We need a three-axis potting machine for two-part resin. The customers are the meter and equipment workshops of electricity and water utilities, which fill sensor housings, plugs and small electronics by hand and throw away badly mixed batches. They buy by tender, so every figure gets checked at acceptance, and their own fitters must be able to renew wear parts on site. Plan for 120 machines a year.

The nozzle has to reach a field of 420 x 420 mm, into parts whose mouths stand 20 to 140 mm above the table. It should cross the field within 3 s and return to a spot within 0.2 mm. The table carries 10 kg and the lifting head 5 kg. We want 10 ml/s of mixed epoxy at any ratio from 1:1 to 5:1 by volume, held within 3 %, with liquids up to 3.5 Pa s when warm, and no dribble between shots. Store 18 litres of resin, which settles, and 10 of hardener; warm both from 20 to 40 °C in 90 minutes. People fill it from pails, so no filling opening above 1.2 m. It must take the bell-mouth disposable mixers they stock: 18 mm bell, 10 mm bore, 214 mm long.

With its doors shut it gets 1.2 x 1.2 m of floor, everything that moves included, and 1.8 m of height. It must roll through a 1 m doorway and weigh under 220 kg empty. Supply is 220 V single phase, 1200 W, plus air at 5 to 7 bar. An emergency stop must shut off the resin and hold the head up. We're a normal special-machine builder with machining, sheet metal, welding and assembly, and outside firms for castings, mouldings, forgings, extrusions, spinning, printed parts, coatings and electronics.

**Design reasoning**

## What the figures ask

- **Table:** 98 N, at worst on its far edge.
- **Head:** 5 kg plus its own sliding parts, about 75 N. It must not drop when power goes.
- **Metering:** at 5:1, 10 ml/s means 8.3 ml/s of resin and 1.7 of hardener. At 1:1 it is 5 of each.
- **Pressure:** thick liquid through long hoses sets it, not the pour.

## Which axis goes under the work

| Choice | For | Against |
|---|---|---|
| Moving bridge, fixed table | Nothing sweeps behind the machine | Bridge and posts move; guides are needed on both sides of a 650 mm span, with a drive each or racking |
| **Fixed bridge, moving table** | One guided module below, one above; hoses follow the head in two directions only | A 540 mm table with 480 mm of travel sweeps 1,020 mm |

The sweep fits in 1.2 m, so the table moves. X and Y travel 480 mm and Z 100 mm. The table reaches 236 mm behind the cabinet, which the installer must keep free.

The mixer tip works from 67 to 167 mm above the table. A second set of valve holes, 50 mm lower, gives 17 to 117 mm. Together they cover both ends of the part range without a longer lift.

## Screws or belts

X and Y share one module: two 15 mm profile rails, four blocks and a 16 mm ball screw of 10 mm lead. The 1.2 N m stepper gives about 0.45 N m at 1,200 rpm, so thrust is 2π x 0.45 x 0.9 / 0.01 = 254 N at 200 mm/s. A full step is 10 / 200 = 0.05 mm. A belt moving 100 mm a turn would make that step 0.5 mm, so it would need a reducer.

With 10 kg on the table's rear edge, 396 mm from the carriage's middle, the moment is 39 N m. Blocks 68 mm apart see about 285 N each from it, small against ratings above 10 kN. The 8 mm table is the soft part. Its rear overhang is 331 mm, and the same load bends it at least 98 x 331³ / (3 x 69,000 x 23,040) = 0.7 mm.

Z has a 12 mm screw of 4 mm lead. Its motor is folded behind the slide and drives through a belt. The 0.14 N m power-off brake sits on the screw itself, so once power is off it holds the head even with a broken belt. A belt that breaks under power would let the head sink until the stop is pressed, so an optical sensor on the motor plate watches the hub of the screw's pulley. Half of the hub, with both set screws, is painted black, which gives a change every 4 / 2 = 2 mm of lift. The controller cuts the brake's current when a change comes unasked or fails to come. How far the head drops before the brake grips must be tested. The brake holds 2π x 0.14 / 0.004 = 220 N against 75 N.

The bridge stands on two 40 x 80 posts. Five kilograms at the nozzle, 214 mm ahead of the posts' middle, puts only 10.5 N m into their feet.

## A ratio set by speed

Pressurised tanks with timed valves lose, because flow follows viscosity and so temperature. Paired piston meters hold a ratio, but a new ratio needs new cylinders or a reset linkage. Two 3 cc gear pumps, each with its own stepper, change ratio in software. At 200 rpm each gives 10 ml/s, so 5:1 gives 12 ml/s mixed and 1:1 gives 20.

Hoses, fittings and mixer take an estimated 5 bar per Pa s at 10 ml/s, or 17.5 bar at 3.5 Pa s. Pressure switches trip at 25 bar and relief valves open at 30. There a pump needs 3 MPa x 3 cm³ / 2π = 1.4 N m plus friction; the motor gives 4.

## Shutting two sticky streams

The streams stay apart until the disposable mixer. Each has a stem with a poppet that opens downward from a PTFE seat. Air at 0.5 MPa under an 18 mm piston with a 6 mm stem shuts it with 113 N. Liquid at 25 bar pushes it open with about 44 N. Closing draws 4 mm of 6 mm stem out of the liquid, which sucks back 0.11 ml to stop the dribble.

## Tanks that fill from the floor

On the 800 mm deck, the resin tank's lid would stand at about 1.25 m. A separate deck at 639 mm brings it to 1.09 m, with the pumps beneath the outlets so that liquid runs down to them. The resin tank holds about 19.7 litres up to the notches in its rim, the hardener tank 12. Heating mats sit under the cones. A 15 N m, 40 rpm gate paddle stirs the resin, and three pins in the lid drop into those notches and take its torque. The stirrer's cord is short, so it must be unplugged before the paddle can be lifted out.

## Materials and processes at 120 a year

| Pieces | Material | Process and what it asks |
|---|---|---|
| Frame, bridge posts | 6063-T6 | Slotted profile, sawn; cores tapped, key holes drilled in jigs |
| Module bases, covers | 6063-T6 | Extruded constant section; rail seats milled |
| Carriages, housings, Z blocks, slider, valve plate | 6061-T6 | Milled; bearing seats bored |
| High deck, table, post feet, motor plate | 6061-T6 | Laser-cut, drilled in jigs |
| Panels, doors, console, head cover | DC01 | Laser, folded, powder coated; 0.5 mm play at screwed flanges |
| Pump brackets; pump feet, corner plates | S235 | Sawn box tube, machined; laser-cut plate |
| Control backplate | DX51D | Laser-cut and folded |
| Tank bottoms and lids; shells | 304 | Spun; rolled and welded |
| Low deck, stirrer blades | 304 | Laser-cut |
| Fluid block, nose, glands, mixer nut | 303 | Milled or turned |
| Cylinder block, pistons | 6061-T6 | Milled or turned, hard anodised |
| Valve stems; seats | 420; PTFE | Turned, stems hardened and ground; turned |
| Interface board | FR4 | Etched and populated |

A welded steel frame would need machining after welding to give flat seats. On profile, square saw cuts give them.

Rails, bearings, motors, pumps, fittings and controls are catalogue types, so utility stores can order them. The ball screws are too, apart from their machined ends.

## Hoses and wires to a moving head

Two braided hoses, a multicore cable and an air tube arch freely from a stand behind the resin tank. The hose loops are 1,140 mm long for a farthest span of 825 mm. Below the decks, a partition keeps the control gear away from the pumps.

## Building and reaching things

1. Screw the frame together; fit floors, pump sets, corner plates and feet.
2. Fit the populated backplate, panels and decks.
3. Bolt down the welded tanks; add the stirrer and lids.
4. Bolt on the Y module, built on the bench, and the table; then posts and X, squared through the play in the post feet.
5. Build the head, add the valve and console, run the lines, hang the doors.

Pump sets slide out through the side doors and the backplate comes out through the front. To renew the PTFE seats, a fitter takes off the valve's nose and cap, unscrews the stems from their pistons and draws them out below.

## Check against the brief

| Target | Verdict |
|---|---|
| Field 420 x 420, mouths 20 to 140 mm | Met: 480 x 480; tip 17 to 167 mm with two valve positions |
| Cross in 3 s | Met: 420 / 200 = 2.1 s, plus 0.2 s for ramps at 1 m/s², which 254 N can give to 254 kg |
| Return within 0.2 mm | To be tested; 0.05 mm steps, no encoders |
| Table 10 kg, head 5 kg | Carried; at least 0.7 mm sag with all 10 kg on the rear edge |
| 10 ml/s, 1:1 to 5:1 | Met by pump speed; line pressure to be tested |
| Ratio within 3 % | To be tested by weighing |
| No dribble | To be tested; 0.11 ml suck-back |
| 18 and 10 litres | Met: 19.7 and 12; whether the paddle stops settling is to be tested |
| 40 °C in 90 min | To be tested: 18 litres of resin need about 745 kJ, 41 min at 300 W before losses, and 10 of hardener about 400 kJ, 33 min at 200 W. But to do it in 90 minutes, mats at 70 °C under the cones alone must pass on average about 4.4 kW/m² into the resin and 3.6 into the hardener, or some 110 and 90 W/m²K before losses, which thick liquid may not take. If tests show that, mats must be added round the shells |
| Filling below 1.2 m | Met: 1.09 m |
| Stocked mixers | Met for 18 mm bell, 10 mm bore and 214 mm length; the spigot suits bells bored 16.4 to 15 mm, to be tried on the buyers' own |
| Wear parts renewed on site | Met for valve seats, seals and pump sets, with hand tools; for rails and ball screws to be tried: the X and Y modules come off whole, a shoulder and the carriage align their rails, and dowels their screws' bearings |
| Floor 1.2 x 1.2 m | Met without the guard: 1.02 x 1.08 m with the table fully back, so the guard may add 0.12 m of depth |
| Height 1.8 m | Met by the machine alone: the 1,140 mm hose loops cannot rise past 1.74 m in any position, which leaves 0.06 m for a guard above them |
| 1 m doorway | Met by the machine alone: 0.88 m with the table forward, which leaves 0.12 m for the guard with its rear off |
| Under 220 kg | Estimated 180 kg before the guard is added; to be weighed with it |
| 220 V, 1200 W | To be tested: everything at full rating would take 300 + 200 + 480 + 120 + 90 = 1,190 W, and losses would bring it over 1,200 W. So the controller leaves the factory set to heat only one tank while the drives run: 1,190 - 200 = 990 W before losses, with slower reheating. Losses must be measured, as they may take no more than the other 210 W; with supplies at an estimated 88 % and the stirrer's motor at 60 % they are (600 / 0.88 - 600) + (90 / 0.6 - 90) = 142 W |
| Air at 5 to 7 bar | Met: 5 bar shuts each valve with 113 N against 53 N at relief pressure, which leaves 60 N for friction |
| Stop shuts resin, holds head | Resin: met while air is present, missed without it. Head: met, brake 220 N against 75 N |

Weak spots I must settle before release:

- Table and bridge are unguarded; X and Y can push 600 N and Z 1,100 N. The machine must get a guard round the whole sweep, with room for the hose loops and an interlocked loading door; its rear must come off for the doorway, and its weight has to fit the 40 kg in hand. Until then this need is missed: frame, panes, door and door switch have still to be worked out.
- If air fails, liquid pressure can open the poppets. An air switch blocks the pumps, but trapped pressure remains. Each piston must get a spring under it that shuts it without air against 44 x 30 / 25 = 53 N at relief pressure, plus friction, and still lets air open it; an open piston leaves only 3.5 mm there, so cylinders and stems must grow. Until then shutting without air is missed. Still to be worked out are the spring, the cylinder's height and the PTFE seats, which would bear spring and air together, at least 53 + 113 = 166 N. The valve's cocks drain what stays trapped.
- No flow meter notices a worn pump, so the ratio can drift past 3 % unseen. Each line needs a meter, or wear tests must set how often to weigh.
- The hoses are unheated and the hardener is unstirred. How far liquid thickens in the hoses during a pause must be worked out: past 5 Pa s the full rate trips the 25 bar switches, and the hoses would need heating.

The model has neither the guard nor the piston springs yet, and its valve cylinders and stems are still the small ones.

design.py (build123d, millimetres) builds the pieces and their assembly, and ends with product, the parts list, where each made piece names the folder of its shop programs. Its other words: bodies: what moves as one, the first standing still; joins: how the copies of a body hold; joints: a tree, each at 0 in the pose drawn; stops: copies that meet at the end of a range; couples: gears, screws, belts and cables; cables: drawn only; order: each copy with the way it comes from, and how far; show: about six seconds of the product at work; carries: the load of its use; yearly: how many are made in a year; spec: the ratings, loads, sizes and flows of such a product; drives: what moves each axis; tools: tool points with their payload. Part 1 of 6:

FILE: design.py
"""Three-axis potting machine for two-part resin: cabinet, table axis, bridge, head, metering and controls."""

import math
from collections import defaultdict
from contextlib import contextmanager

from build123d import *


# ---------------------------------------------------------------- Screws and holes
PIPE_1_8, PIPE_1_4, PIPE_3_4 = 9.73, 13.16, 26.44  # ISO 7 (taper R in Rp) where the thread seals; ISO 228 with a 60 degree cone at the hose ends
PIPE_GAP = 2  # a taper fitting is tight before its hexagon lands, and is turned on until it points the right way
MIXER_THREAD = 22.23  # 7/8-14 UNF, as on the nuts of bell-mouth static mixers
PITCH = {2.5: 0.45, 3: 0.5, 4: 0.7, 5: 0.8, 6: 1, 8: 1.25, 16: 2, MIXER_THREAD: 1.814, PIPE_1_8: 0.907, PIPE_1_4: 1.337, PIPE_3_4: 1.814}
CLEAR = {2.5: 2.9, 3: 3.4, 4: 4.5, 5: 5.5, 6: 6.6, 8: 9}  # ISO 273 medium
COUNTERBORE = {3: 6, 4: 8, 5: 9.5, 6: 11}
SUNK = 0.4  # of a cap screw's head in its counterbore
CONE_HEAD = 2.24  # ISO 10642 head over thread diameter
DRILL_POINT = 0.3  # height of a 118 degree point over its diameter
LEAD_IN, CORNER_GAP = 0.5, 0.5
DOWEL_D, DOWEL_L, DOWEL_LEAD_IN, REAMED = 4, 12, 0.3, 0.2  # ISO 2338, half of it in each piece; what the reamer takes
DIAMOND_SHANK, DIAMOND_D, DIAMOND_LAND, DIAMOND_W = 4.02, 3.97, 0.8, 3.2  # each dowel pair's second pin: a p6 shank and a relieved head
CLINCH = {3: (4.2, 6.3, 1.5), 4: (5.4, 7.9, 2), 6: (8.7, 11, 4)}  # self-clinching nuts: hole, body, height

# ---------------------------------------------------------------- Frame: 40 x 40 profile with 8 mm slots
WIDTH, DEPTH, HIGH_BAY = 1000, 800, 700
PROFILE, PROFILE_R = 40, 2
HALF = PROFILE / 2
SLOT_W, SLOT_LIP = 8.2, 4.3
SLOT_ROOM, SLOT_SHOULDER, SLOT_FLOOR, SLOT_DEPTH = 20.5, 7.6, 11.2, 12.3
CORE_D, CORE_TAP, KEY_HOLE = 6.8, 15, 7.5
VOID, VOID_AT = 5.8, 15.3
UNDER, HIGH_DECK, HIGH_DECK_T, LOW_TOP, LOW_DECK_T = 84, 800, 8, 636, 3
HIGH_TOP, LOW_DECK, SILL = HIGH_DECK - HIGH_DECK_T, LOW_TOP + LOW_DECK_T, UNDER + PROFILE
BASE_Z, HIGH_Z, LOW_Z = UNDER + HALF, HIGH_TOP - HALF, LOW_TOP - HALF  # centre lines of the rails
FRONT_Y, REAR_Y = HALF, DEPTH - HALF
LEFT_X, MIDDLE_X, RIGHT_X = HALF, HIGH_BAY - HALF, WIDTH - HALF
HIGH_X, LOW_X, SIDE_Y = HIGH_BAY / 2, (HIGH_BAY + WIDTH) / 2, DEPTH / 2  # middles of the decks
CROSS_X = (HIGH_X - 50, HIGH_X + 50)  # rails under the table axis
BEARER_X = HIGH_BAY + HALF  # rail under the low deck
BASE_RAIL, SIDE_RAIL = WIDTH - 2 * PROFILE, DEPTH - 2 * PROFILE
HIGH_RAIL, LOW_RAIL = HIGH_BAY - 2 * PROFILE, WIDTH - HIGH_BAY - PROFILE
HIGH_OPENING, LOW_OPENING = HIGH_TOP - PROFILE - SILL, LOW_TOP - PROFILE - SILL
HIGH_MID_Z, LOW_MID_Z, OPENING_X = SILL + HIGH_OPENING / 2, SILL + LOW_OPENING / 2, HIGH_BAY + LOW_RAIL / 2
CORNER_L, CORNER_W, CORNER_T, CORNER_CUT = 200, 96, 8, 30
CORNER_BOLTS = [(100, HALF), (HALF, 78)]
FOOT_AT, FOOT_D, FOOT_H = (56, 56), 90, 24  # the stud passes the floors' flanges: a foot lifts 25 mm for rolling
CASTER_AT, CASTER_HOLES, CASTER_PLATE = (166, 32), (48, 32), 2.5
WHEEL_D, WHEEL_W, WHEEL_TRAIL, WHEEL_DROP = 56, 22, 28, 46
HIGH_DECK_SCREWS = [(HIGH_X + s * 205, y) for s in (-1, 1) for y in (FRONT_Y, REAR_Y)] + [(x, SIDE_Y + s * 150) for s in (-1, 1) for x in (LEFT_X, MIDDLE_X)]
LOW_DECK_SCREWS = [(x, y) for x in (BEARER_X, RIGHT_X) for y in (560, 745)]

# ---------------------------------------------------------------- Panels and doors
PANEL_T, PANEL_DEPTH, PANEL_RECESS, PANEL_GAP, PANEL_INSET = 1.2, 28, 2, 1, 100
PANEL_PLAY = 0.5  # at each screwed flange, for paint and bend tolerance; the screws spring the flange onto the frame
FLOOR_T, PUMP_FLOOR_T, FLOOR_DEPTH = 1.5, 2, 30
DOOR_T, DOOR_DEPTH, DOOR_GAP, DOOR_SPLIT = 1.2, 18, 2, 3
HINGE_W, HINGE_H, HINGE_LEAF, HINGE_AXIS, KNUCKLE_D, HINGE_SCREWS = 60, 48, 5, 7, 12, 26
FRONT_HINGES, SIDE_HINGES, DOOR_SWING = 400, 300, 120
PULL_W, PULL_H, PULL_CUT, PULL_FROM_SPLIT = 40, 110, (32, 92), 58
RATING_W, RATING_H, RATING_T, RATING_AT, RATING_RIVETS = 120, 80, 0.5, (124, 260), (108, 68)
CATCH_W, CATCH_T, CATCH_SCREWS, CATCH_STEP, CATCH_DROP, CATCH_SLOT = 58, 2, 36, 28, 48, 12
MAGNET_D, MAGNET_H, MAGNET_PITCH = 12, 5, 36
BIG_HOLE, SMALL_HOLE = 44, 24  # for snap bushings
LEAD_GROMMET = (8, 3.6)  # hole and bore
CONNECTOR_HOLE = 20.2  # for M20 connectors
FAN, FAN_T, FAN_HOLES, FAN_AT = 120, 38, 105, (-70, 120)
INLET_AT, INLET_CUT, INLET_SCREWS = (220, -220), (33, 26), 48  # IEC 60320 C20
PANEL_EARTH, PARTITION_EARTH, FLOOR_EARTH, DECK_EARTH, FRAME_EARTH = (280, -220), (0, 120), (-85, 300), (790, 130), (400, HIGH_Z)
AIR_AT, AIR_HOLE, AIR_SCREWS = (40, 0), 16, 36  # in the pump bay, away from the mains
VENT_SLOT, VENT_PITCH, VENT_COUNT, VENT_Z = (80, 6), (100, 14), (4, 6), -200

# ---------------------------------------------------------------- Linear module of X and Y: x along it, y across, z up from its back
MODULE_L, MODULE_W, END_T, END_H = 720, 120, 12, 80
CHANNEL_W, CHANNEL_FLOOR, SEAT_H, LIP_H, LIP_T = 60, 6, 40, 45, 2
BASE_VOID = [(33, 3), (56.5, 3), (56.5, 29), (43, 29), (43, 19), (33, 19)]
BASE_GROOVES, GROOVE = (19, 32), 1
COVER_T, COVER_GROOVES, COVER_SCREWS = 3, (8, 24, 40, 52), 46
END_SCREWS = [(s * 37, 25) for s in (-1, 1)]
POST_X, DECK_MOUNT_X = (25, 675), 185  # the far screws stand beside the drive housing, so a module comes off whole
POST_MOUNT, DECK_MOUNT, FAR_MOUNT = ([(x, s * y) for s in (-1, 1)] for x, y in ((POST_X[0], 20), (DECK_MOUNT_X, 20), (POST_X[1], 38)))
FAR_SUNK, RAIL_SHOULDER = 1.5, 2.5
END_PINS, HOUSING_PINS = [(s * 51, 34.5) for s in (-1, 1)], (10, 56)
SCREW_H, SCREW_D, SCREW_LEAD, END_HOLE = 37, 16, 10, 10.5
RAIL_Y, RAIL_FROM, RAIL_L, RAIL_PITCH, RAIL_EDGE, RAIL_W, RAIL_UNDER_HEAD = 40, 15, 620, 60, 10, 15, 9.7  # HGR15
RAIL_SCREWS = [RAIL_EDGE + k * RAIL_PITCH for k in range(RAIL_L // RAIL_PITCH + 1)]
BLOCK_L, BLOCK_STEEL, BLOCK_W, BLOCK_H, BLOCK_CLEAR, BLOCK_HOLES = 61.4, 39.4, 34, 28, 4.3, 26  # HGH15CA
BLOCKS = [(s * 34, t * RAIL_Y) for s in (-1, 1) for t in (-1, 1)]
CARRIAGE_L, CARRIAGE_T, CARRIAGE_Z = 130, 10, SEAT_H + BLOCK_H
WING_Y, WING_W, WING_TOP, X_WING_L = 66, 10, 88, 70
TABLE_SCREWS = [(x, s * WING_Y) for x in (-50, 0, 50) for s in (-1, 1)]
HEAD_SCREWS = [(t * 28, s * WING_Y) for t in (-1, 1) for s in (-1, 1)]
NUT_D, NUT_L, NUT_FLANGE, NUT_FLATS, NUT_FLANGE_T, NUT_CIRCLE = 28, 47, 48, 40, 10, 38  # SFU1610
NUT_HOUSING_L, NUT_HOUSING_W, NUT_HOUSING_Z, NUT_HOUSING_SCREWS = 40, 44, 14, (24, 16)
BUMPER_D, BUMPER_H, BUMPER_Z = 10, 3, 72.5
BUMPER_COUNT, BUMPER_PITCH = 4, 14  # a row at each end of the travel
BUMPERS = [((i - (BUMPER_COUNT - 1) / 2) * BUMPER_PITCH, BUMPER_Z) for i in range(BUMPER_COUNT)]
TRAVEL = 480  # both strokes are centred on the table, and cover its nests
TRAVEL_FROM = END_T + BUMPER_H + CARRIAGE_L / 2
HEAD_OFFSET = HIGH_X - TRAVEL_FROM - TRAVEL / 2  # of the head from the middle of its carriage
HOUSING_X = TRAVEL_FROM + TRAVEL + CARRIAGE_L / 2 + BUMPER_H
HOUSING_L, HOUSING_W, HOUSING_TOP, HOUSING_WINDOW, WINDOW_FLOOR = 67, 58, 78, (43, 30, 22), 14
HOUSING_SCREWS = [(x, s * 20) for x in (22, 44) for s in (-1, 1)]
MOTOR_X = HOUSING_X + HOUSING_L
FIXED_BEARING, IDLER_BEARING, SHOULDER_D, SHOULDER_L = (12, 28, 16), (10, 26, 8), 23, 3  # 7001 pair and 6000
RETAINER, RETAINER_T, RETAINER_SCREWS = 46, 3, 36
PROUD, FLOAT = 0.2, 0.5  # of the fixed pair, so that its retainer clamps it; of the far bearing in its seat
FIXED_X = HOUSING_X - PROUD
LOCK_NUT_L, SCREW_END, COUPLING_X = 8, 40, 28  # from the housing's face
NEMA23, NEMA23_PILOT, NEMA23_HOLES, NEMA23_FLANGE, NEMA23_SHAFT = 57, 38.1, 47.14, 5, 21
NEMA34, NEMA34_PILOT, NEMA34_HOLES, NEMA34_FLANGE, NEMA34_SHAFT = 86, 73, 69.6, 10, 32
AXIS_MOTOR_L, Z_MOTOR_L, PUMP_MOTOR_L, PILOT_PLAY = 56, 51, 118, 0.1
NUT_PLAY = 0.5  # a ball nut centres itself on its screw before its flange is tightened
MOTOR_WINDOW, MOTOR_WINDOW_R = NEMA23 + 2, 7  # in the end plate
HOME_AT, HOME_SCREWS, HOME_H, HOME_GAP = (HOUSING_X + 30, 44), 10.8, 17, 2.5
FLAG_L, FLAG_W, FLAG_T, FLAG_SCREWS = 25, 22, 1.5, 12
Y_FRONT, Y_POSE, X_POSE = 80, TRAVEL_FROM, 368

# ---------------------------------------------------------------- Table and bridge
TABLE, TABLE_T, TABLE_FRONT = 540, 8, 16
STRIP_L, STRIP_W, STRIP_T, STRIP_SCREWS = 120, 20, 8, 60
STRIPS = [(s * 110, y) for s in (-1, 1) for y in (-255, 0, 255)]
STOP_L, STOP_T, STOPS = 16, 10, [(0, -245), (0, 255)]
LOCATORS = [(-40, 70), (40, 70), (-40, 130), (40, 130), (0, 40)]
TABLE_OFFSET = TABLE_FRONT + TABLE / 2 - Y_FRONT - Y_POSE
BRIDGE_Y, BEAM_Z, POST_DEPTH = 700, 1197, 2 * PROFILE
POST_Y = BRIDGE_Y + POST_DEPTH / 2
POST_FOOT, POST_FOOT_T, POST_FOOT_SHIFT, POST_FOOT_SCREWS = (80, 120), 10, 15, (54, 102)
POST_L = BEAM_Z + MODULE_W / 2 - HIGH_DECK - POST_FOOT_T
BUNDLE_AT, REAR_HOLE = (768, 520), (765, 745)  # where hoses and cables go down
STAND_Y, STAND_W, STAND_H, STAND_FOOT, STAND_T, STAND_SCREWS = 505, 60, 115, 45, 5, [(-30, s * 18) for s in (-1, 1)]
CLIP_BORE, CLIP_T, CLIP_W, CLIP_TAB, CLIP_Y, CLIP_Z = 26, 2, 15, 24, -10, (45, 100)  # DIN 3016

# ---------------------------------------------------------------- Head: y from the X carriage, z from the cover's lower edge
HEAD_W, HEAD_H, HEAD_DEPTH, HOOD_DEPTH, HOOD_Z, HEAD_T, HEAD_BEAM = 84, 258, 54, 104, 177, 1.5, 105
Z_TRAVEL, Z_LEAD, Z_SCREW_D, Z_AXIS = 100, 4, 12, -35
COVER_PLAY = 0.4  # at each cheek of the cover
BACK_W, BACK_T, BACK_Z, BACK_TOP, BACK_NOTCH = HEAD_W - 2 * (HEAD_T + COVER_PLAY), 8, 2, 254, 62
COVER_SCREW_Z = (9, 246)
Z_BLOCK_W, Z_BLOCK_FRONT, Z_BLOCK_SCREWS, Z_BLOCK_PINS, BOTTOM_T, TOP_Z, TOP_T = 78, -51, 56, 28, 15, 211, 20
PLATE_Z = TOP_Z + TOP_T
Z_BEARING, Z_PAIR, Z_SHOULDER = (8, 22, 7), (8, 22, 14), 18  # 608 and 708 pair
Z_RAIL_W, Z_RAIL_H, Z_RAIL_L, Z_RAIL_FROM, Z_RAIL_UNDER_HEAD = 24, 8.5, 180, 18, 4  # MGWR12
Z_RAIL_SCREWS = [10 + 40 * k for k in range(5)]
Z_BLOCK, Z_BLOCK_H, Z_BLOCK_HOLES = (40, 60.4), 14, 28  # MGW12H
SLIDER_W, SLIDER_H, SLIDER_FRONT, LEG_W, LEG_FRONT, LEG_SCREWS, LEG_PLAY = 58, 64, -49, 8, -56, (50, 48), 1
SLIDER_BACK, SLIDER_Z = -BACK_T - Z_BLOCK_H, BACK_Z + BOTTOM_T + BUMPER_H + SLIDER_H / 2
SLOT_OVERRUN = 9
Z_NUT_D, Z_NUT_L, Z_NUT_FLANGE, Z_NUT_FLATS, Z_NUT_FLANGE_T, Z_NUT_CIRCLE = 22, 27, 42, 30, 8, 32  # SFU1204
BUFFER_X, BUFFER_D, BUFFER_TIP, BUFFER_L = 26, 8, 3, TOP_Z - SLIDER_Z - SLIDER_H / 2 - Z_TRAVEL
BRAKE_D, BRAKE_H, BRAKE_SCREWS = 32, 14, 27
Z_HOME_AT, Z_HOME_SCREWS, HEAD_CABLE_HOLE, HEAD_CABLE_D = ((SLIDER_W + FLAG_T) / 2, 186), 7, (33, 204), 9
Z_FLAG_Y, Z_FLAG_Z, Z_FLAG_BOLTS = (-42, -15), (14, 26), [(-37, 20), (-28, 20)]  # on the slider's flank
PULLEY_TEETH, BELT_PITCH, BELT_TEETH, PULLEY_D, PULLEY_Z, PULLEY_HUB, BELT_W = 20, 3, 71, 18.3, 8, 6, 6  # HTD 3M
Z_MOTOR_Y = Z_AXIS + (BELT_TEETH - PULLEY_TEETH) * BELT_PITCH / 2
TURN_SENSOR_X, TURN_SENSOR_SCREWS, TURN_SENSOR_W, TURN_SENSOR_T = -23, 7, 9, 5  # beside the hub of the screw's pulley, away from its set screws
MOTOR_PLATE_W, MOTOR_PLATE_T, MOTOR_PLATE_END, MOTOR_PLATE_SCREWS, TENSION = 60, 6, 74, (40, 26), 3
GLAND_AT, SOLENOID_Y, SOLENOID_SCREWS, SOLENOID_H, LEAD_HOLE = (10, 86), -15, 40, 22, (-22, 56)
VALVE_PLATE_W, VALVE_PLATE_T, VALVE_PLATE_Z, VALVE_Z = 76, 10, (18, 176), 99
VALVE_DROP = 50  # a second set of holes for flat work: the nozzle then comes down to 17 mm over the table

# ---------------------------------------------------------------- Twin valve: z from the fluid block's underside
VALVE_W, VALVE_D, FLUID_H, CYLINDER_Z, CYLINDER_H, CAP_T = 58, 40, 49, 62, 32, 4
VALVE_SCREW_Z, CAP_SCREWS = (30, 68), (48, 30)
VALVE_PINS, VALVE_PIN_Z = 44, 42
STEM_X, STEM_D, STEM_PLAY, STEM_THREAD, VALVE_STROKE = 12, 6, 0.05, 6, 4
POPPET_D, POPPET_L, POPPET_ROOM, NECK_D, NECK_END, DRIVER_SLOT = 8, 3, 10, 4, 24, 1.5
GASKET_T, SQUEEZE = 1, 0.15
BORE_D, BORE_FLOOR, AIR_PORT_Z = 18, 74, (76.5, 90)
MOUTH_D, MOUTH_DEPTH = 19.5, 5.5  # lets the piston's ring pass the upper port untouched
PISTON_SKIRT, PISTON_H, PISTON_BOSS, PISTON_GROOVE, PISTON_RING = (3.5, 10.5), 13, 8, 2.65, (14.5, 2)  # squeezed 12.5 %
PISTON_Z, PISTON_RING_Z = BORE_FLOOR + VALVE_STROKE, sum(PISTON_SKIRT) / 2
CAP_Z = CYLINDER_Z + CYLINDER_H + GASKET_T - SQUEEZE
GLAND_D, GLAND_POCKET, GLAND_SPIGOT, STEM_RING, STEM_RING_ROOM = 12, 8.4, 3, (6, 1.5), 2
CHAMBER_D, INLET_Z, INLET_D = 6.2, 26, 5.5
SEAT_D, SEAT_Z, SEAT_OUTSIDE, SEAT_TOP, SEAT_TIGHT = 7.6, 15, 13, 18, 0.1
NOSE_D, NOSE_FLATS, NOSE_PLAY, NOSE_T, NOSE_SCREWS, NOSE_L = 50, 35, 0.1, 5, (28, 24), 13
NOSE_GASKET, GASKET_FLOOR = (46, 18), NOSE_T + GASKET_T - SQUEEZE
OUTLET_X, OUTLET_D, OUTLET_GROOVE, OUTLET_GROOVE_W = 4, 4, 3, 4.5
SPIGOT, SPIGOT_L = (16.6, 15.2), 8  # cone for a bell-mouth mixer (MS 10-18)
BELL_LIP, BELL_D, BELL_BORE, BELL_L, BELL_GAP = (19, 1.5), 18, (16.4, 15), 8, 1  # MS 10-18
MIXER_NUT = 25.4
MIXER_NUT_GAP = 2  # to the nose's flange, left for drawing the bell tight
MIXER_NUT_TAP = NOSE_L + 2 - MIXER_NUT_GAP
MIXER_NUT_L, MIXER_D, MIXER_BORE, MIXER_L, MIXER_TIP = 34, 14, 10, 214, 20
COCK_X, COCK_HEX, COCK_PORT, HANDLE_X, HANDLE_L, HOSE_END_L = 35, 22, 26, 62, 64, 64
HOSE_D, AIR_D, CONDUIT_D = 11, 6, 12
FITTING_BORE = 6  # of hose ends, cocks and check valves; the hoses are braided PTFE, DN 8

# ---------------------------------------------------------------- Tanks, stirrer and pumps
RESIN = dict(y=365, d=244, top=1090, rim=284, cone=200)
HARDENER = dict(y=640, d=200, top=1034, rim=240, cone=160)
SHELL_T, BOTTOM_SHEET, BOTTOM_R, CONE_H, CONE_FLAT, RIM_SCREW_INSET, CONE_CLEAR = 2, 3, 6, 30, 50, 9, 12
LID_T, LID_H, LID_R, LID_PLAY, LID_SCREW_Z, LID_SCREW_ANGLES = 2, 20, 2, 2, 12, (55, 120, 185)
NOTCH_W, NOTCH_MOUTH, NOTCH_FLARE, NOTCH_DEPTH = 5, 20, 7, 16
FILLER_AT, FILLER_D = (-82, 38), 56  # behind the gearmotor
PROBE_ANGLE, LEVEL_Z, THERMOCOUPLE_Z, PROBE_HOLE, PROBE_SOCKET_L, PROBE_REACH = 120, 75, 35, 17.5, 22, 12
SWITCH_ANGLE, SWITCH_Z, SWITCH_NOSE, SWITCH_BRACKET, SWITCH_BRACKET_T = 105, -11, 16, (22, 24, 40), 2
SWITCH_WINDOW_W = 24  # in the rim behind the lid's skirt, so that the switch senses the lid alone
GRIP_L, GRIP_W, GRIP_H, GRIP_T, GRIP_Y, LID_TURN = 104, 15, 30, 3, 85, -8
SOCKET_D, SOCKET_SPIGOT, SOCKET_BORE, SOCKET_L, SOCKET_THREAD = 32, 26, 20, 40, 14
GEARHEAD, GEARHEAD_H, GEARHEAD_CIRCLE, GEARHEAD_PILOT, MOTOR_H, COWL, COWL_H = 90, 76, 104, 34, 104, 94, 50
GEARHEAD_OFFSET = 18  # of a 5GU gearhead's shaft from the middle of its bolts
LID_HOLE, LID_VENT = GEARHEAD_PILOT + 0.5, 3
SEAL_PLATE, SEAL_PLATE_T, SHAFT_D, LIP_SEAL = 92, 12, 15, (15, 26, 7)
OUTPUT_L, SLEEVE_D, SLEEVE_L, SLEEVE_SCREWS, SHAFT_L = 42, 27, 50, 26, 428
BLADE_W, BLADE_H, BLADE_BAR, BLADE_T, BLADE_LIFT = 90, 285, 25, 3, 2  # its foot sweeps 10 mm over the heated cone
BRACKET_D, BRACKET_H, BRACKET_L, BRACKET_T, BRACKET_R, BRACKET_SCREWS = 80, 120, 100, 6, 12, (76, 36)
PUMP_FOOT_W, PUMP_FOOT_Y, PUMP_FOOT_T, PUMP_FOOT_SCREWS = 160, (-72, 40), 6, [(s * 68, y) for s in (-1, 1) for y in (-60, -20)]
PUMP_L, PUMP_W, PUMP_PILOT, PUMP_SCREWS, PUMP_PORT = 60, 70, 36, 40, 55
DRIP_TRAY, DRIP_DEPTH, DRIP_T = (180, 70), 15, 1
BALL_VALVE_L, TEE_L, STRAINER_L, TAIL_D, TAIL_GRIP, SUCTION_D = 64, 48, 110, 20, 22, 28
CONSOLE_HOLE, STIRRER_HOLE = (LOW_X, 100), (760, 228)

# ---------------------------------------------------------------- Console: x from its middle, z from the low deck
CONSOLE_W, CONSOLE_D, CONSOLE_H, CONSOLE_SLOPE, CONSOLE_T = 300, 200, 185, 11, 2
TOP_LIP, FOOT_LIP = 17, 32
CONSOLE_SCREWS = [(x - LOW_X, y) for x in (BEARER_X, RIGHT_X) for y in (50, 150)]
LID_SCREWS = [(0, 10), (-139, 100), (139, 100)]
SMALL_CUT, LARGE_CUT, METER, METER_CUT = 16.2, 22.3, 48, 45  # IEC 60947-5-1 and IEC 61554
METERS = [(x, 63) for x in (-92, 0, 92)]
HEAT_BUTTONS = [(x, 117) for x in (-91, 0, 91)]
UPPER_ROW = 149
ALARM_LAMPS, STIR_BUTTON, STOP_BUTTON, SPEED_KNOB = [(-100, UPPER_ROW), (100, UPPER_ROW)], (-50, UPPER_ROW), (0, UPPER_ROW), (50, UPPER_ROW)
SLOPE_BUTTONS = [(x, 48) for x in range(-100, 101, 50)]
DISPLAY_AT, DISPLAY, DISPLAY_CUT = (-32, 142), (174, 100), (164, 88)
START_BUTTON, ROCKER_AT, ROCKER_CUT = (100, 168), (102, 102), (28, 22)
CONSOLE_STRIP_Y, STRIP_EARS, STRIP_H = 165, 200, 18

# ---------------------------------------------------------------- Backplate: x from its middle, y up from the floor, z forward
BACKPLATE_Y, BACKPLATE_W, BACKPLATE_T, BACKPLATE_LIP, BACKPLATE_GAP = 480, 580, 2, 20, 4
BACKPLATE_FEET = (-200, 200)
ANGLE_LEG, ANGLE_T, ANGLE_NUT, ANGLE_BOLT = 40, 2, 16, 26
DIN_ROW, DRIVER_ROW, CONTROL_ROW, DUCT_ROWS = 550, 325, 100, (440, 205)
DUCT_L, DUCT_W, DUCT_H, DUCT_PITCH, DUCT_SLOT = 540, 50, 40, 20, 14
LONG_DIN, SHORT_DIN, TERMINALS_X = 540, 140, 180  # EN 60715 rail
DIN_DEVICES = {  # x, width, height, depth
    "Circuit breaker": ([-240], 36, 82, 72), "Contactor": ([-180], 45, 78, 86), "Logic supply": ([-120], 40, 125, 113),
    "Stop relay": ([-60], 22.5, 100, 114), "Heater relay": ([-20, 20], 22.5, 100, 98), "Pump heater relay": ([60], 22.5, 100, 98),
    "Stirrer controller": ([100], 45, 90, 80), "Earth block": ([140], 27, 56, 44), "Drive supply": ([200], 85.5, 125, 128)}
AXIS_DRIVER, PUMP_DRIVER = (34, 118, 76), (52, 151, 97)
AXIS_DRIVERS, PUMP_DRIVERS = (-220, -160, -100), (-20, 60)
CONTROLLER_X, CONTROLLER = -160, (200, 110, 36)
BOARD_X, BOARD, BOARD_R, BOARD_T, BOARD_HOLES, BOARD_HOLE, STANDOFF_L, STANDOFF_D = 20, (110, 80), 2, 1.6, (100, 70), 3.2, 14, 4.2
BOARD_PLUGS, BOARD_PLUG_Y = {"supply": -36, "field": -6, "logic": 28}, 32
EARTH_STUD = (-270, 30)
PARTITION_Y, PARTITION_Z = BACKPLATE_Y - DUCT_H / 2, [SILL + y for y in (*DUCT_ROWS, 45)]


# ================================================================ Features
FACES = {"+x": (1, 0, 0), "-x": (-1, 0, 0), "+y": (0, 1, 0), "-y": (0, -1, 0), "+z": (0, 0, 1), "-z": (0, 0, -1)}


def on(face, level, *spots):
    """Places on the face that looks that way, their z pointing out of it; a spot gives the two other coordinates."""
    k = "xyz".index(face[1])
    return [Plane((*spot[:k], level, *spot[k:]), x_dir=(0, 1, 0) if k == 0 else (1, 0, 0), z_dir=FACES[face]).location for spot in spots or [(0, 0)]]


def corners(a, b=None, about=(0, 0)):
    return [(about[0] + s * a / 2, about[1] + t * (b or a) / 2) for s in (-1, 1) for t in (-1, 1)]


def pair(pitch, other=0, about=0):
    return [(about + s * pitch / 2, other) for s in (-1, 1)]


def bolt_circle(d, angles, about=(0, 0)):
    return [(about[0] + d / 2 * math.cos(math.radians(a)), about[1] + d / 2 * math.sin(math.radians(a))) for a in angles]


def mirrored(half):
    """A whole outline from its right half."""
    return [*half, *((-x, y) for x, y in reversed(half))]


def block(x, y, z, mode=Mode.ADD):
    """A block over three spans; a single number is a span about zero."""
    spans = [sorted(s) if isinstance(s, (tuple, list)) else (-s / 2, s / 2) for s in (x, y, z)]
    with Locations(tuple(low for low, _ in spans)):
        Box(*(high - low for low, high in spans), align=Align.MIN, mode=mode)


def turned(places, outline, mode=Mode.ADD):
    """Revolves an outline of (diameter, height) points about the z of each place."""
    section = Face(Wire.make_polygon([(d / 2, 0, h) for d, h in outline]))
    with Locations(*places):
        add(Solid.revolve(section, 360, Axis.Z), mode=mode)


def barrel(places, d, start, end, bore=0, mode=Mode.ADD):
    turned(places, [(bore, start), (d, start), (d, end), (bore, end)], mode)


def drill(places, d, depth, point=False):
    turned(places, [(0, 0), (d, 0), (d, -depth), (0, -depth - point * DRILL_POINT * d)], Mode.SUBTRACT)


def tap(places, m, depth):
    """A blind thread, its tap drill three pitches deeper."""
    core, end = round(m - PITCH[m], 1), depth + 3 * PITCH[m]
    turned(places, [(0, 0), (m, 0), (m, -depth), (core, -depth), (core, -end), (0, -end - DRILL_POINT * core)], Mode.SUBTRACT)


def countersink(places, m, depth):
    head = CONE_HEAD * m
    turned(places, [(0, 0), (head, 0), (CLEAR[m], (CLEAR[m] - head) / 2), (CLEAR[m], -depth), (0, -depth)], Mode.SUBTRACT)


def counterbore(places, m, depth, sunk=SUNK):
    turned(places, [(0, 0), (COUNTERBORE[m], 0), (COUNTERBORE[m], -m - sunk), (CLEAR[m], -m - sunk), (CLEAR[m], -depth), (0, -depth)], Mode.SUBTRACT)


def seat(places, d, depth):
    """A bore for a bearing, seal or spigot, with its lead-in."""
    turned(places, [(0, 0), (d + 2 * LEAD_IN, 0), (d, -LEAD_IN), (d, -depth), (0, -depth)], Mode.SUBTRACT)


def pin_hole(places, depth, through=False, run_on=1):
    """Reamed for a dowel, with a lead-in at each mouth; in a blind one the pilot drill runs on past the reamer."""
    mouth, pilot = DOWEL_D + 2 * DOWEL_LEAD_IN, DOWEL_D - REAMED
    blind = [(DOWEL_D, -depth), (pilot, -depth), *[(pilot, -depth - run_on)] * (run_on > 0), (0, -depth - run_on - DRILL_POINT * pilot)]
    end = [(DOWEL_D, DOWEL_LEAD_IN - depth), (mouth, -depth), (0, -depth)] if through else blind
    turned(places, [(0, 0), (mouth, 0), (DOWEL_D, -DOWEL_LEAD_IN), *end], Mode.SUBTRACT)


def hexagon(places, flats, start, end, mode=Mode.ADD):
    with BuildSketch(*(place * Pos(0, 0, start) for place in places)) as outline:
        RegularPolygon(flats / 2, 6, major_radius=False)
    extrude(outline.sketch, end - start, mode=mode)


def window(places, w, h, depth, r=0.5):
    with BuildSketch(*places) as outline:
        RectangleRounded(w, h, r)
    extrude(outline.sketch, -depth, mode=Mode.SUBTRACT)


def prism(plane, outline, length, mode=Mode.ADD):
    with BuildSketch(plane) as section:
        Polygon(*outline, align=None)
    extrude(section.sketch, length, dir=plane.z_dir, mode=mode)


def flange(start, end, out, up, t, leg=0, angle=90):
    """Folds sheet along start-end of its inner face, from the way out toward up: a bend of inner radius t and a straight leg."""
    start, out, up = Vector(start), Vector(out), Vector(up)
    centre = start + up * t

    def spot(radius, turn, run=0):
        a = math.radians(turn)
        return centre + (out * math.sin(a) - up * math.cos(a)) * radius + (out * math.cos(a) + up * math.sin(a)) * run

    arcs = [Edge.make_three_point_arc(*(spot(r, a) for a in (0, angle / 2, angle))) for r in (t, 2 * t)]
    tip = [spot(t, angle), *([spot(t, angle, leg), spot(2 * t, angle, leg)] if leg else []), spot(2 * t, angle)]
    lines = [Edge.make_line(a, b) for a, b in [(spot(t, 0), spot(2 * t, 0)), *zip(tip, tip[1:])]]
    extrude(Face(Wire.combine(arcs + lines)[0]), (Vector(end) - start).length, dir=(Vector(end) - start).normalized())


def tray(w, h, depth, t):
    """A sheet with four flanges folded toward +z; its outer face is z = 0."""
    x, y = w / 2 - 2 * t, h / 2 - 2 * t
    block(2 * x, 2 * y, (0, t))
    for s in (-1, 1):
        flange((s * x, -y, t), (s * x, y, t), (s, 0, 0), (0, 0, 1), t, depth - 2 * t)
        flange((-x, s * y, t), (x, s * y, t), (0, s, 0), (0, 0, 1), t, depth - 2 * t)


def thread(places, d, length, male=False, pitch=None):
    """Threads that run from each place against its z."""
    return [{"male": male, "d": d, "pitch": pitch or PITCH[d], "from": list(p.position), "to": list((p * Pos(0, 0, -length)).position)} for p in places]


ORIGIN = on("+z", 0)
PIN_SEAT, PIN_ROOM = DOWEL_L / 2, DOWEL_L / 2 + 1  # depths where a dowel is pressed in, and where it slips in


# ================================================================ Frame
def profile(length, cells=1):
    """Slotted profile along z, one or two 40 mm cells deep in y."""
    centres = [(0, (k - (cells - 1) / 2) * PROFILE) for k in range(cells)]
    slot = mirrored([(SLOT_W / 2, 0), (SLOT_W / 2, -SLOT_LIP), (SLOT_ROOM / 2, -SLOT_LIP), (SLOT_ROOM / 2, -SLOT_SHOULDER), (SLOT_FLOOR / 2, -SLOT_DEPTH)])
    mouths = [Pos(0, s * cells * HALF) * Rot(0, 0, 90 - 90 * s) for s in (-1, 1)] + [Pos(s * HALF, y) * Rot(0, 0, -90 * s) for s in (-1, 1) for _, y in centres]
    with BuildSketch() as section:
        RectangleRounded(PROFILE, cells * PROFILE, PROFILE_R)
        with Locations(*mouths):
            Polygon(*reversed(slot), align=None, mode=Mode.SUBTRACT)
        with Locations(*centres):
            Circle(CORE_D / 2, mode=Mode.SUBTRACT)
        with Locations(*corners(2 * VOID_AT, 2 * VOID_AT + (cells - 1) * PROFILE)):
            RectangleRounded(VOID, VOID, 1, mode=Mode.SUBTRACT)
        if cells == 2:
            Polygon(*mirrored([(SLOT_FLOOR / 2, -SLOT_DEPTH), (HALF - 2.5, -2), (HALF - 2.5, 2), (SLOT_FLOOR / 2, SLOT_DEPTH)]), align=None, mode=Mode.SUBTRACT)
    extrude(section.sketch, length)


def member(length, tapped, across_x=(), across_y=()):
    """A post or rail: cores tapped M8 for the centre screws, and key holes to reach those of its neighbours."""
    with BuildPart() as part:
        profile(length)
        drill([*on("-z", 0), *on("+z", length)][:tapped], 8, CORE_TAP)
        for face, heights in (("+x", across_x), ("+y", across_y)):
            if heights:
                drill(on(face, HALF, *((0, z) for z in heights)), KEY_HOLE, PROFILE)
    return part.part


def make_high_post():
    heights = (BASE_Z - UNDER, HIGH_Z - UNDER)
    return member(HIGH_TOP - UNDER, 1, heights, heights)


def make_low_post():
    heights = (BASE_Z - UNDER, LOW_Z - UNDER)
    return member(LOW_TOP - UNDER, 1, heights, heights)


def make_middle_post():
    return member(HIGH_TOP - SILL, 1, (LOW_Z - SILL, HIGH_Z - SILL), (HIGH_Z - SILL,))


def make_base_rail():
    return member(BASE_RAIL, 2, (MIDDLE_X - PROFILE,), (MIDDLE_X - PROFILE,))


def make_side_rail():
    return member(SIDE_RAIL, 2)


def make_high_rail():
    return member(HIGH_RAIL, 2, [x - PROFILE for x in CROSS_X])


def make_low_rail():
    return member(LOW_RAIL, 2, (BEARER_X - HIGH_BAY,))


def make_corner_plate():
    top = CORNER_T / 2
    with BuildPart() as part:
        with BuildSketch():
            Polygon((0, 0), (CORNER_L, 0), (CORNER_L, CORNER_W - CORNER_CUT), (CORNER_L - CORNER_CUT, CORNER_W), (0, CORNER_W), align=None)
            fillet(vertices(), PROFILE_R)
        extrude(amount=top, both=True)
        drill(on("+z", top, (HALF, HALF)), CLEAR[8], CORNER_T)
        drill(on("+z", top, *CORNER_BOLTS), CLEAR[6], CORNER_T)
        drill(on("+z", top, FOOT_AT), 16, CORNER_T)  # M16 levelling foot
        drill(on("+z", top, *corners(*CASTER_HOLES, CASTER_AT)), 6, CORNER_T)
    return part.part


Y_MOUNT = [(HIGH_X - y, Y_FRONT + x) for x, y in DECK_MOUNT + FAR_MOUNT]
STAND_BOLTS = [(HIGH_BAY + x, STAND_Y + y) for x, y in STAND_SCREWS]
POST_BOLTS = [spot for x, s in zip(POST_X, (1, -1)) for spot in corners(*POST_FOOT_SCREWS, (x + s * POST_FOOT_SHIFT, POST_Y))]
Y_CABLE_HOLE = (255, 742)


def make_high_deck():
    with BuildPart() as part:
        with BuildSketch():
            RectangleRounded(HIGH_BAY, DEPTH, PROFILE_R, align=Align.MIN)
        extrude(amount=HIGH_DECK_T)
        countersink(on("+z", HIGH_DECK_T, *HIGH_DECK_SCREWS), 6, HIGH_DECK_T)
        drill(on("+z", HIGH_DECK_T, *Y_MOUNT, *POST_BOLTS, *STAND_BOLTS), 6, HIGH_DECK_T)
        drill(on("+z", HIGH_DECK_T, Y_CABLE_HOLE), SMALL_HOLE, HIGH_DECK_T)
    return part.part


def rim_screws(tank, about=(0, 0)):
    return bolt_circle(tank["rim"] - 2 * RIM_SCREW_INSET, (45, 135, 225, 315), about)


def make_low_deck():
    with BuildPart() as part:
        with BuildSketch():
            with Locations((LOW_X, SIDE_Y)):
                RectangleRounded(WIDTH - HIGH_BAY, DEPTH, PROFILE_R)
        extrude(amount=LOW_DECK_T)
        drill(on("+z", LOW_DECK_T, *LOW_DECK_SCREWS, DECK_EARTH, *((LOW_X + x, y) for x, y in CONSOLE_SCREWS)), CLEAR[6], LOW_DECK_T)
        for tank in (RESIN, HARDENER):
            drill(on("+z", LOW_DECK_T, (LOW_X, tank["y"])), tank["cone"] + CONE_CLEAR, LOW_DECK_T)
            drill(on("+z", LOW_DECK_T, *rim_screws(tank, (LOW_X, tank["y"]))), CLINCH[6][0], LOW_DECK_T)
        drill(on("+z", LOW_DECK_T, BUNDLE_AT, CONSOLE_HOLE), BIG_HOLE, LOW_DECK_T)
        drill(on("+z", LOW_DECK_T, REAR_HOLE), SMALL_HOLE, LOW_DECK_T)
        drill(on("+z", LOW_DECK_T, STIRRER_HOLE), CONNECTOR_HOLE, LOW_DECK_T)
        drill(on("+z", LOW_DECK_T, *pair(STRIP_EARS, CONSOLE_STRIP_Y, LOW_X)), CLINCH[4][0], LOW_DECK_T)
    return part.part


# ================================================================ Panels and doors: outer face at z = 0, y up, flanges inward
def flange_holes(w, h, inward, recess):
    """Screw places on the insides of a panel's two side flanges, in line with the frame's slots."""
    spots = [(s * (h / 2 - PANEL_INSET), HALF - recess) for s in (-1, 1)]
    return on("+x", inward - w / 2, *spots) + on("-x", w / 2 - inward, *spots)


def panel(w, h, t=PANEL_T, depth=PANEL_DEPTH, recess=PANEL_RECESS):
    tray(w - 2 * PANEL_PLAY, h - 2 * PANEL_GAP, depth, t)
    drill(flange_holes(w, h, PANEL_PLAY + t, recess), CLEAR[6], t)


def make_left_panel():
    with BuildPart() as part:
        panel(SIDE_RAIL, HIGH_OPENING)
        with BuildSketch():
            with Locations(FAN_AT):
                for radius in range(20, 56, 11):
                    with PolarLocations(0, 4):
                        SlotArc(Edge.make_circle(radius, start_angle=18, end_angle=72), 7)
        extrude(amount=PANEL_T, mode=Mode.SUBTRACT)
        drill(on("-z", 0, *corners(FAN_HOLES, about=FAN_AT)), CLEAR[4], PANEL_T)
        drill(on("-z", 0, PANEL_EARTH), CLEAR[6], PANEL_T)
        window(on("-z", 0, INLET_AT), *INLET_CUT, PANEL_T, 2)
        drill(on("-z", 0, *pair(INLET_SCREWS, INLET_AT[1], INLET_AT[0])), CLEAR[3], PANEL_T)
    return part.part


PARTITION_HOLES = [(SIDE_Y - PARTITION_Y, z - HIGH_MID_Z) for z in PARTITION_Z]


def make_partition():
    with BuildPart() as part:
        panel(SIDE_RAIL, HIGH_OPENING)
        drill(on("-z", 0, *PARTITION_HOLES), BIG_HOLE, PANEL_T)
        drill(on("-z", 0, PARTITION_EARTH), CLEAR[6], PANEL_T)
    return part.part


def make_rear_panel():
    with BuildPart() as part:
        panel(HIGH_RAIL, HIGH_OPENING)
        with BuildSketch():
            with Locations((0, VENT_Z)), GridLocations(*VENT_PITCH, *VENT_COUNT):
                SlotOverall(*VENT_SLOT)
        extrude(amount=PANEL_T, mode=Mode.SUBTRACT)
    return part.part


def make_small_panel():
    with BuildPart() as part:
        panel(LOW_RAIL, LOW_OPENING)
    return part.part


AIR_BOLTS = pair(AIR_SCREWS, AIR_AT[1], AIR_AT[0])


def make_air_panel():
    with BuildPart() as part:
        panel(LOW_RAIL, LOW_OPENING)
        drill(on("-z", 0, AIR_AT), AIR_HOLE, PANEL_T)
        drill(on("-z", 0, *AIR_BOLTS), CLEAR[4], PANEL_T)
    return part.part


FLOOR_BOLTS = [(x, SIDE_Y - BACKPLATE_Y - BACKPLATE_T - ANGLE_BOLT) for x in BACKPLATE_FEET]


def make_floor():
    with BuildPart() as part:
        panel(HIGH_RAIL, SIDE_RAIL, FLOOR_T, FLOOR_DEPTH, 0)
        drill(on("-z", 0, *FLOOR_BOLTS), CLINCH[6][0], FLOOR_T)
    return part.part


def bracket_y(tank):
    """A pump stands under its tank's outlet, its bracket in front of it."""
    return tank["y"] - PUMP_L / 2 - BRACKET_D / 2


PUMP_FLOOR_BOLTS = [(LOW_X - OPENING_X + x, SIDE_Y - bracket_y(tank) - y) for tank in (RESIN, HARDENER) for x, y in PUMP_FOOT_SCREWS]


def make_pump_floor():
    with BuildPart() as part:
        panel(LOW_RAIL, SIDE_RAIL, PUMP_FLOOR_T, FLOOR_DEPTH, 0)
        drill(on("-z", 0, *PUMP_FLOOR_BOLTS), CLINCH[6][0], PUMP_FLOOR_T)
        drill(on("-z", 0, FLOOR_EARTH), CLEAR[6], PUMP_FLOOR_T)
    return part.part


def hinge_screws(x, hinges):
    return [(x, s * hinges / 2 + t * HINGE_SCREWS / 2) for s in (-1, 1) for t in (-1, 1)]


def door(opening_w, opening_h, hinges):
    """One of a pair; the hinge line is x = 0 and the leaf runs toward +x."""
    w = opening_w / 2 - DOOR_GAP - DOOR_SPLIT / 2
    with BuildPart(mode=Mode.PRIVATE) as leaf:
        tray(w, opening_h - 2 * DOOR_GAP, DOOR_DEPTH, DOOR_T)
    with Locations((DOOR_GAP + w / 2, 0)):
        add(leaf.part)
    drill(on("-z", 0, *hinge_screws(HALF, hinges)), CLEAR[6], DOOR_T)
    window(on("-z", 0, (opening_w / 2 - PULL_FROM_SPLIT, 0)), *PULL_CUT, DOOR_T)


def make_left_door():
    with BuildPart() as part:
        door(HIGH_RAIL, HIGH_OPENING, FRONT_HINGES)
    return part.part


def make_right_door():
    with BuildPart() as part:
        door(HIGH_RAIL, HIGH_OPENING, FRONT_HINGES)
        drill(on("-z", 0, *corners(*RATING_RIVETS, RATING_AT)), 3.2, DOOR_T)
    return part.part


def make_side_door():
    with BuildPart() as part:
        door(SIDE_RAIL, LOW_OPENING, SIDE_HINGES)
    return part.part


def make_rating_plate():
    with BuildPart() as part:
        with BuildSketch():
            RectangleRounded(RATING_W, RATING_H, 3)
        extrude(amount=RATING_T)
        drill(on("-z", 0, *corners(*RATING_RIVETS)), 3.2, RATING_T)
    return part.part


CATCH_FACE = PROFILE - DOOR_T - MAGNET_H


def make_catch_bracket():
    """Screwed to the top rail's inner slot (z = 0), it steps under the rail to carry the magnets."""
    t, x = CATCH_T, CATCH_W / 2
    with BuildPart() as part:
        block(CATCH_W, (2 * t - CATCH_STEP, 12), (0, t))
        flange((-x, 2 * t - CATCH_STEP, 0), (x, 2 * t - CATCH_STEP, 0), (0, -1, 0), (0, 0, -1), t, CATCH_FACE - 3 * t)
        flange((-x, -CATCH_STEP, 2 * t - CATCH_FACE), (x, -CATCH_STEP, 2 * t - CATCH_FACE), (0, 0, -1), (0, -1, 0), t, CATCH_DROP - CATCH_STEP + 8)
        block(CATCH_SLOT, (-2 * CATCH_DROP, 0), (-PROFILE, DOOR_DEPTH + 4 - PROFILE), Mode.SUBTRACT)  # for the doors' meeting edges
        drill(on("+z", t, *pair(CATCH_SCREWS)), CLEAR[6], t)
    return part.part


# ================================================================ Linear module
def across(x):
    """The plane across a module at x, drawn in y and z."""
    return Plane.YZ.offset(x)


def make_module_base():
    edge, wall = MODULE_W / 2, CHANNEL_W / 2
    grooves = [spot for z in BASE_GROOVES for spot in ((edge, z - GROOVE), (edge - GROOVE, z), (edge, z + GROOVE))]
    with BuildPart() as part:
        with BuildSketch(across(END_T)):
            Polygon(*mirrored([(edge, 0), *grooves, (edge, LIP_H), (edge - LIP_T, LIP_H), (edge - LIP_T, SEAT_H), (wall, SEAT_H), (wall, CHANNEL_FLOOR)]), align=None)
            Polygon(*BASE_VOID, align=None, mode=Mode.SUBTRACT)
            Polygon(*((-y, z) for y, z in reversed(BASE_VOID)), align=None, mode=Mode.SUBTRACT)
        extrude(amount=MODULE_L - 2 * END_T)
        block((END_T, MODULE_L - END_T), (LIP_T - edge, -RAIL_Y - RAIL_W / 2), (SEAT_H, SEAT_H + RAIL_SHOULDER))  # the master rail lies against it; the carriage sets the other
        tap(on("+z", SEAT_H, *((RAIL_FROM + x, s * RAIL_Y) for x in RAIL_SCREWS for s in (-1, 1))), 4, 7.5)
        tap(on("+z", SEAT_H, *((HOME_AT[0], y) for y, _ in pair(HOME_SCREWS, about=HOME_AT[1]))), 3, 7)
        countersink(on("+z", CHANNEL_FLOOR, *POST_MOUNT, *DECK_MOUNT), 6, CHANNEL_FLOOR)
        counterbore(on("+z", SEAT_H, *FAR_MOUNT), 6, SEAT_H, FAR_SUNK)
        pin_hole(on("+z", CHANNEL_FLOOR, *((HOUSING_X + x, 0) for x in HOUSING_PINS)), CHANNEL_FLOOR, through=True)
        pin_hole(on("-x", END_T, *END_PINS), PIN_SEAT, run_on=0)
        countersink(on("-z", 0, *((HOUSING_X + x, y) for x, y in HOUSING_SCREWS)), 5, CHANNEL_FLOOR)
        tap(on("-x", END_T, *END_SCREWS) + on("+x", MODULE_L - END_T, *END_SCREWS), 5, 11)
    return part.part


COVER_HOLES = corners(MODULE_L - END_T, COVER_SCREWS, (MODULE_L / 2, 0))


def make_module_cover():
    ribs = [spot for y in reversed(COVER_GROOVES) for spot in ((y + GROOVE, COVER_T), (y, COVER_T - GROOVE / 2), (y - GROOVE, COVER_T))]
    with BuildPart() as part:
        prism(across(0), mirrored([(MODULE_W / 2, 0), (MODULE_W / 2, COVER_T - GROOVE), (MODULE_W / 2 - GROOVE, COVER_T), *ribs]), MODULE_L)
        drill(on("+z", COVER_T, *COVER_HOLES), CLEAR[4], COVER_T)
    return part.part


def end_plate():
    """Its outer face is x = 0, and it lies toward +x."""
    block((0, END_T), MODULE_W, (0, END_H))
    counterbore(on("-x", 0, *END_SCREWS), 5, END_T)
    tap(on("+z", END_H, *((END_T / 2, y) for y, _ in pair(COVER_SCREWS))), 4, 9)

def make_idler_plate():
    with BuildPart() as part:
        end_plate()
        seat(on("+x", END_T, (0, SCREW_H)), IDLER_BEARING[1], IDLER_BEARING[2])
        drill(on("+x", END_T, (0, SCREW_H)), 20, IDLER_BEARING[2] + 1)  # clears the inner ring
        drill(on("-x", 0, (0, SCREW_H)), END_HOLE, END_T)
        pin_hole(on("+x", END_T, *END_PINS), PIN_ROOM)
    return part.part


def make_end_plate():
    with BuildPart() as part:
        end_plate()
        window(on("-x", 0, (0, SCREW_H)), MOTOR_WINDOW, MOTOR_WINDOW, END_T, MOTOR_WINDOW_R)
    return part.part


def make_drive_housing():
    """Fixed bearing, coupling room and NEMA 23 pilot in one block."""
    _, bearing_d, bearing_l = FIXED_BEARING
    axis = (0, SCREW_H)
    with BuildPart() as part:
        block((0, HOUSING_L), HOUSING_W, (CHANNEL_FLOOR, HOUSING_TOP))
        seat(on("-x", 0, axis), bearing_d, bearing_l - PROUD)
        drill(on("-x", 0, axis), SHOULDER_D, bearing_l + SHOULDER_L)
        seat(on("+x", HOUSING_L, axis), NEMA23_PILOT + PILOT_PLAY, HOUSING_L - bearing_l - SHOULDER_L)
        window(on("+z", HOUSING_TOP, (HOUSING_WINDOW[0], 0)), *HOUSING_WINDOW[1:], HOUSING_TOP - SCREW_H - WINDOW_FLOOR, 7)
        tap(on("-x", 0, *corners(RETAINER_SCREWS, about=axis)) + on("+x", HOUSING_L, *corners(NEMA23_HOLES, about=axis)), 4, 9)
        tap(on("-z", CHANNEL_FLOOR, *HOUSING_SCREWS), 5, 11)
        pin_hole(on("-z", CHANNEL_FLOOR, *((x, 0) for x in HOUSING_PINS)), PIN_SEAT)
    return part.part


def make_bearing_retainer():
    with BuildPart() as part:
        with BuildSketch():
            RectangleRounded(RETAINER, RETAINER, 4)
        extrude(amount=RETAINER_T)
        drill(on("-z", 0), SHOULDER_D, RETAINER_T)
        drill(on("-z", 0, *corners(RETAINER_SCREWS)), CLEAR[4], RETAINER_T)
    return part.part


BLOCK_SCREWS = [spot for centre in BLOCKS for spot in corners(BLOCK_HOLES, about=centre)]
NUT_SCREWS = bolt_circle(NUT_CIRCLE, (45, 135, 225, 315), (0, SCREW_H))
FLAG_BOLTS = pair(FLAG_SCREWS, CARRIAGE_Z + CARRIAGE_T / 2, HOME_AT[1])


def carriage(wing_l, screws):
    """A plate under the cover, with two wings at its far end that come up past the cover's edges."""
    top, wing = CARRIAGE_Z + CARRIAGE_T, (CARRIAGE_L / 2 - wing_l, CARRIAGE_L / 2)
    with BuildPart() as part:
        block(CARRIAGE_L, 2 * WING_Y + WING_W, (CARRIAGE_Z, top))
        for s in (-1, 1):
            block(wing, (s * (WING_Y - WING_W / 2), s * (WING_Y + WING_W / 2)), (top, WING_TOP))
        if wing_l < CARRIAGE_L:  # beyond the wings the plate stays behind the cover
            with BuildSketch(Plane.XY.offset(CARRIAGE_Z)):
                with Locations(*((-wing_l, s * (MODULE_W + CARRIAGE_L - 2) / 2) for s in (-1, 1))):
                    RectangleRounded(CARRIAGE_L, CARRIAGE_L, 7)
            extrude(amount=CARRIAGE_T, mode=Mode.SUBTRACT)
        counterbore(on("+z", top, *BLOCK_SCREWS), 4, CARRIAGE_T)
        counterbore(on("+z", top, *corners(*NUT_HOUSING_SCREWS)), 5, CARRIAGE_T)
        tap(on("+z", WING_TOP, *screws), 5, 10)
        tap(on("+x", CARRIAGE_L / 2, *FLAG_BOLTS), 3, 6)
    return part.part


def make_table_carriage():
    return carriage(CARRIAGE_L, TABLE_SCREWS)


def make_head_carriage():
    return carriage(X_WING_L, [(HEAD_OFFSET + x, y) for x, y in HEAD_SCREWS])


def make_home_flag():
    """On the carriage's end (x = 0); its foot runs over the home switch 5 mm before the bumper."""
    t, (near, far), bend = FLAG_T, (HOME_AT[1] - FLAG_W / 2, HOME_AT[1] + FLAG_W / 2), SEAT_H + HOME_H + HOME_GAP + 2 * FLAG_T
    with BuildPart() as part:
        block((0, t), (near, far), (bend, CARRIAGE_Z + CARRIAGE_T - 1))
        flange((t, near, bend), (t, far, bend), (0, 0, -1), (1, 0, 0), t, FLAG_L - 2 * t)
        drill(on("+x", t, *FLAG_BOLTS), CLEAR[3], t)
    return part.part


def make_nut_housing():
    with BuildPart() as part:
        block(NUT_HOUSING_L, NUT_HOUSING_W, (NUT_HOUSING_Z, CARRIAGE_Z))
        seat(on("+x", NUT_HOUSING_L / 2, (0, SCREW_H)), NUT_D + NUT_PLAY, NUT_HOUSING_L)
        tap(on("+x", NUT_HOUSING_L / 2, *NUT_SCREWS), 5, 11)
        tap(on("+z", CARRIAGE_Z, *corners(*NUT_HOUSING_SCREWS)), 5, 9)
    return part.part


# ================================================================ Table and bridge
TABLE_BOLTS = [(y, x - TABLE_OFFSET) for x, y in TABLE_SCREWS]
STRIP_BOLTS = [spot for x, y in STRIPS for spot in pair(STRIP_SCREWS, y, x)]


def make_table():
    with BuildPart() as part:
        with BuildSketch():
            RectangleRounded(TABLE, TABLE, 2)
        extrude(amount=TABLE_T)
        countersink(on("+z", TABLE_T, *TABLE_BOLTS), 5, TABLE_T)
        drill(on("+z", TABLE_T, *STRIP_BOLTS, *STOPS, *LOCATORS), 4, TABLE_T)
    return part.part


def make_locating_strip():
    with BuildPart() as part:
        block(STRIP_L, STRIP_W, (0, STRIP_T))
        drill(on("+z", STRIP_T, *pair(STRIP_SCREWS)), CLEAR[4], STRIP_T)
    return part.part


def make_stop_block():
    with BuildPart() as part:
        block(STOP_L, STRIP_W, (0, STOP_T))
        drill(on("+z", STOP_T), CLEAR[4], STOP_T)
    return part.part


POST_CORES = [(0, s * HALF) for s in (-1, 1)]


def make_bridge_post():
    with BuildPart() as part:
        profile(POST_L, 2)
        drill(on("-z", 0, *POST_CORES), 8, 24)
    return part.part


def make_post_foot():
    with BuildPart() as part:
        with BuildSketch():
            with Locations((POST_FOOT_SHIFT, 0)):
                RectangleRounded(*POST_FOOT, 3)
        extrude(amount=POST_FOOT_T)
        countersink(on("-z", 0, *POST_CORES), 8, POST_FOOT_T)
        drill(on("-z", 0, *corners(*POST_FOOT_SCREWS, (POST_FOOT_SHIFT, 0))), CLEAR[6], POST_FOOT_T)
    return part.part


CLIP_BOLTS = [(CLIP_Y + CLIP_TAB, z) for z in CLIP_Z]


def make_hose_stand():
    """On the high deck's right edge (x = 0), behind the resin tank: the fixed end of the head's loops."""
    t, y = STAND_T, STAND_W / 2
    with BuildPart() as part:
        block((-t, 0), STAND_W, (2 * t, STAND_H))
        flange((-t, -y, 2 * t), (-t, y, 2 * t), (0, 0, -1), (-1, 0, 0), t, STAND_FOOT - 2 * t)
        drill(on("-z", 0, *STAND_SCREWS), CLEAR[6], t)
        drill(on("+x", 0, *CLIP_BOLTS), 6, t)
    return part.part


# ================================================================ Head
BACK_BOLTS = [(x, HEAD_BEAM + y) for x, y in HEAD_SCREWS]
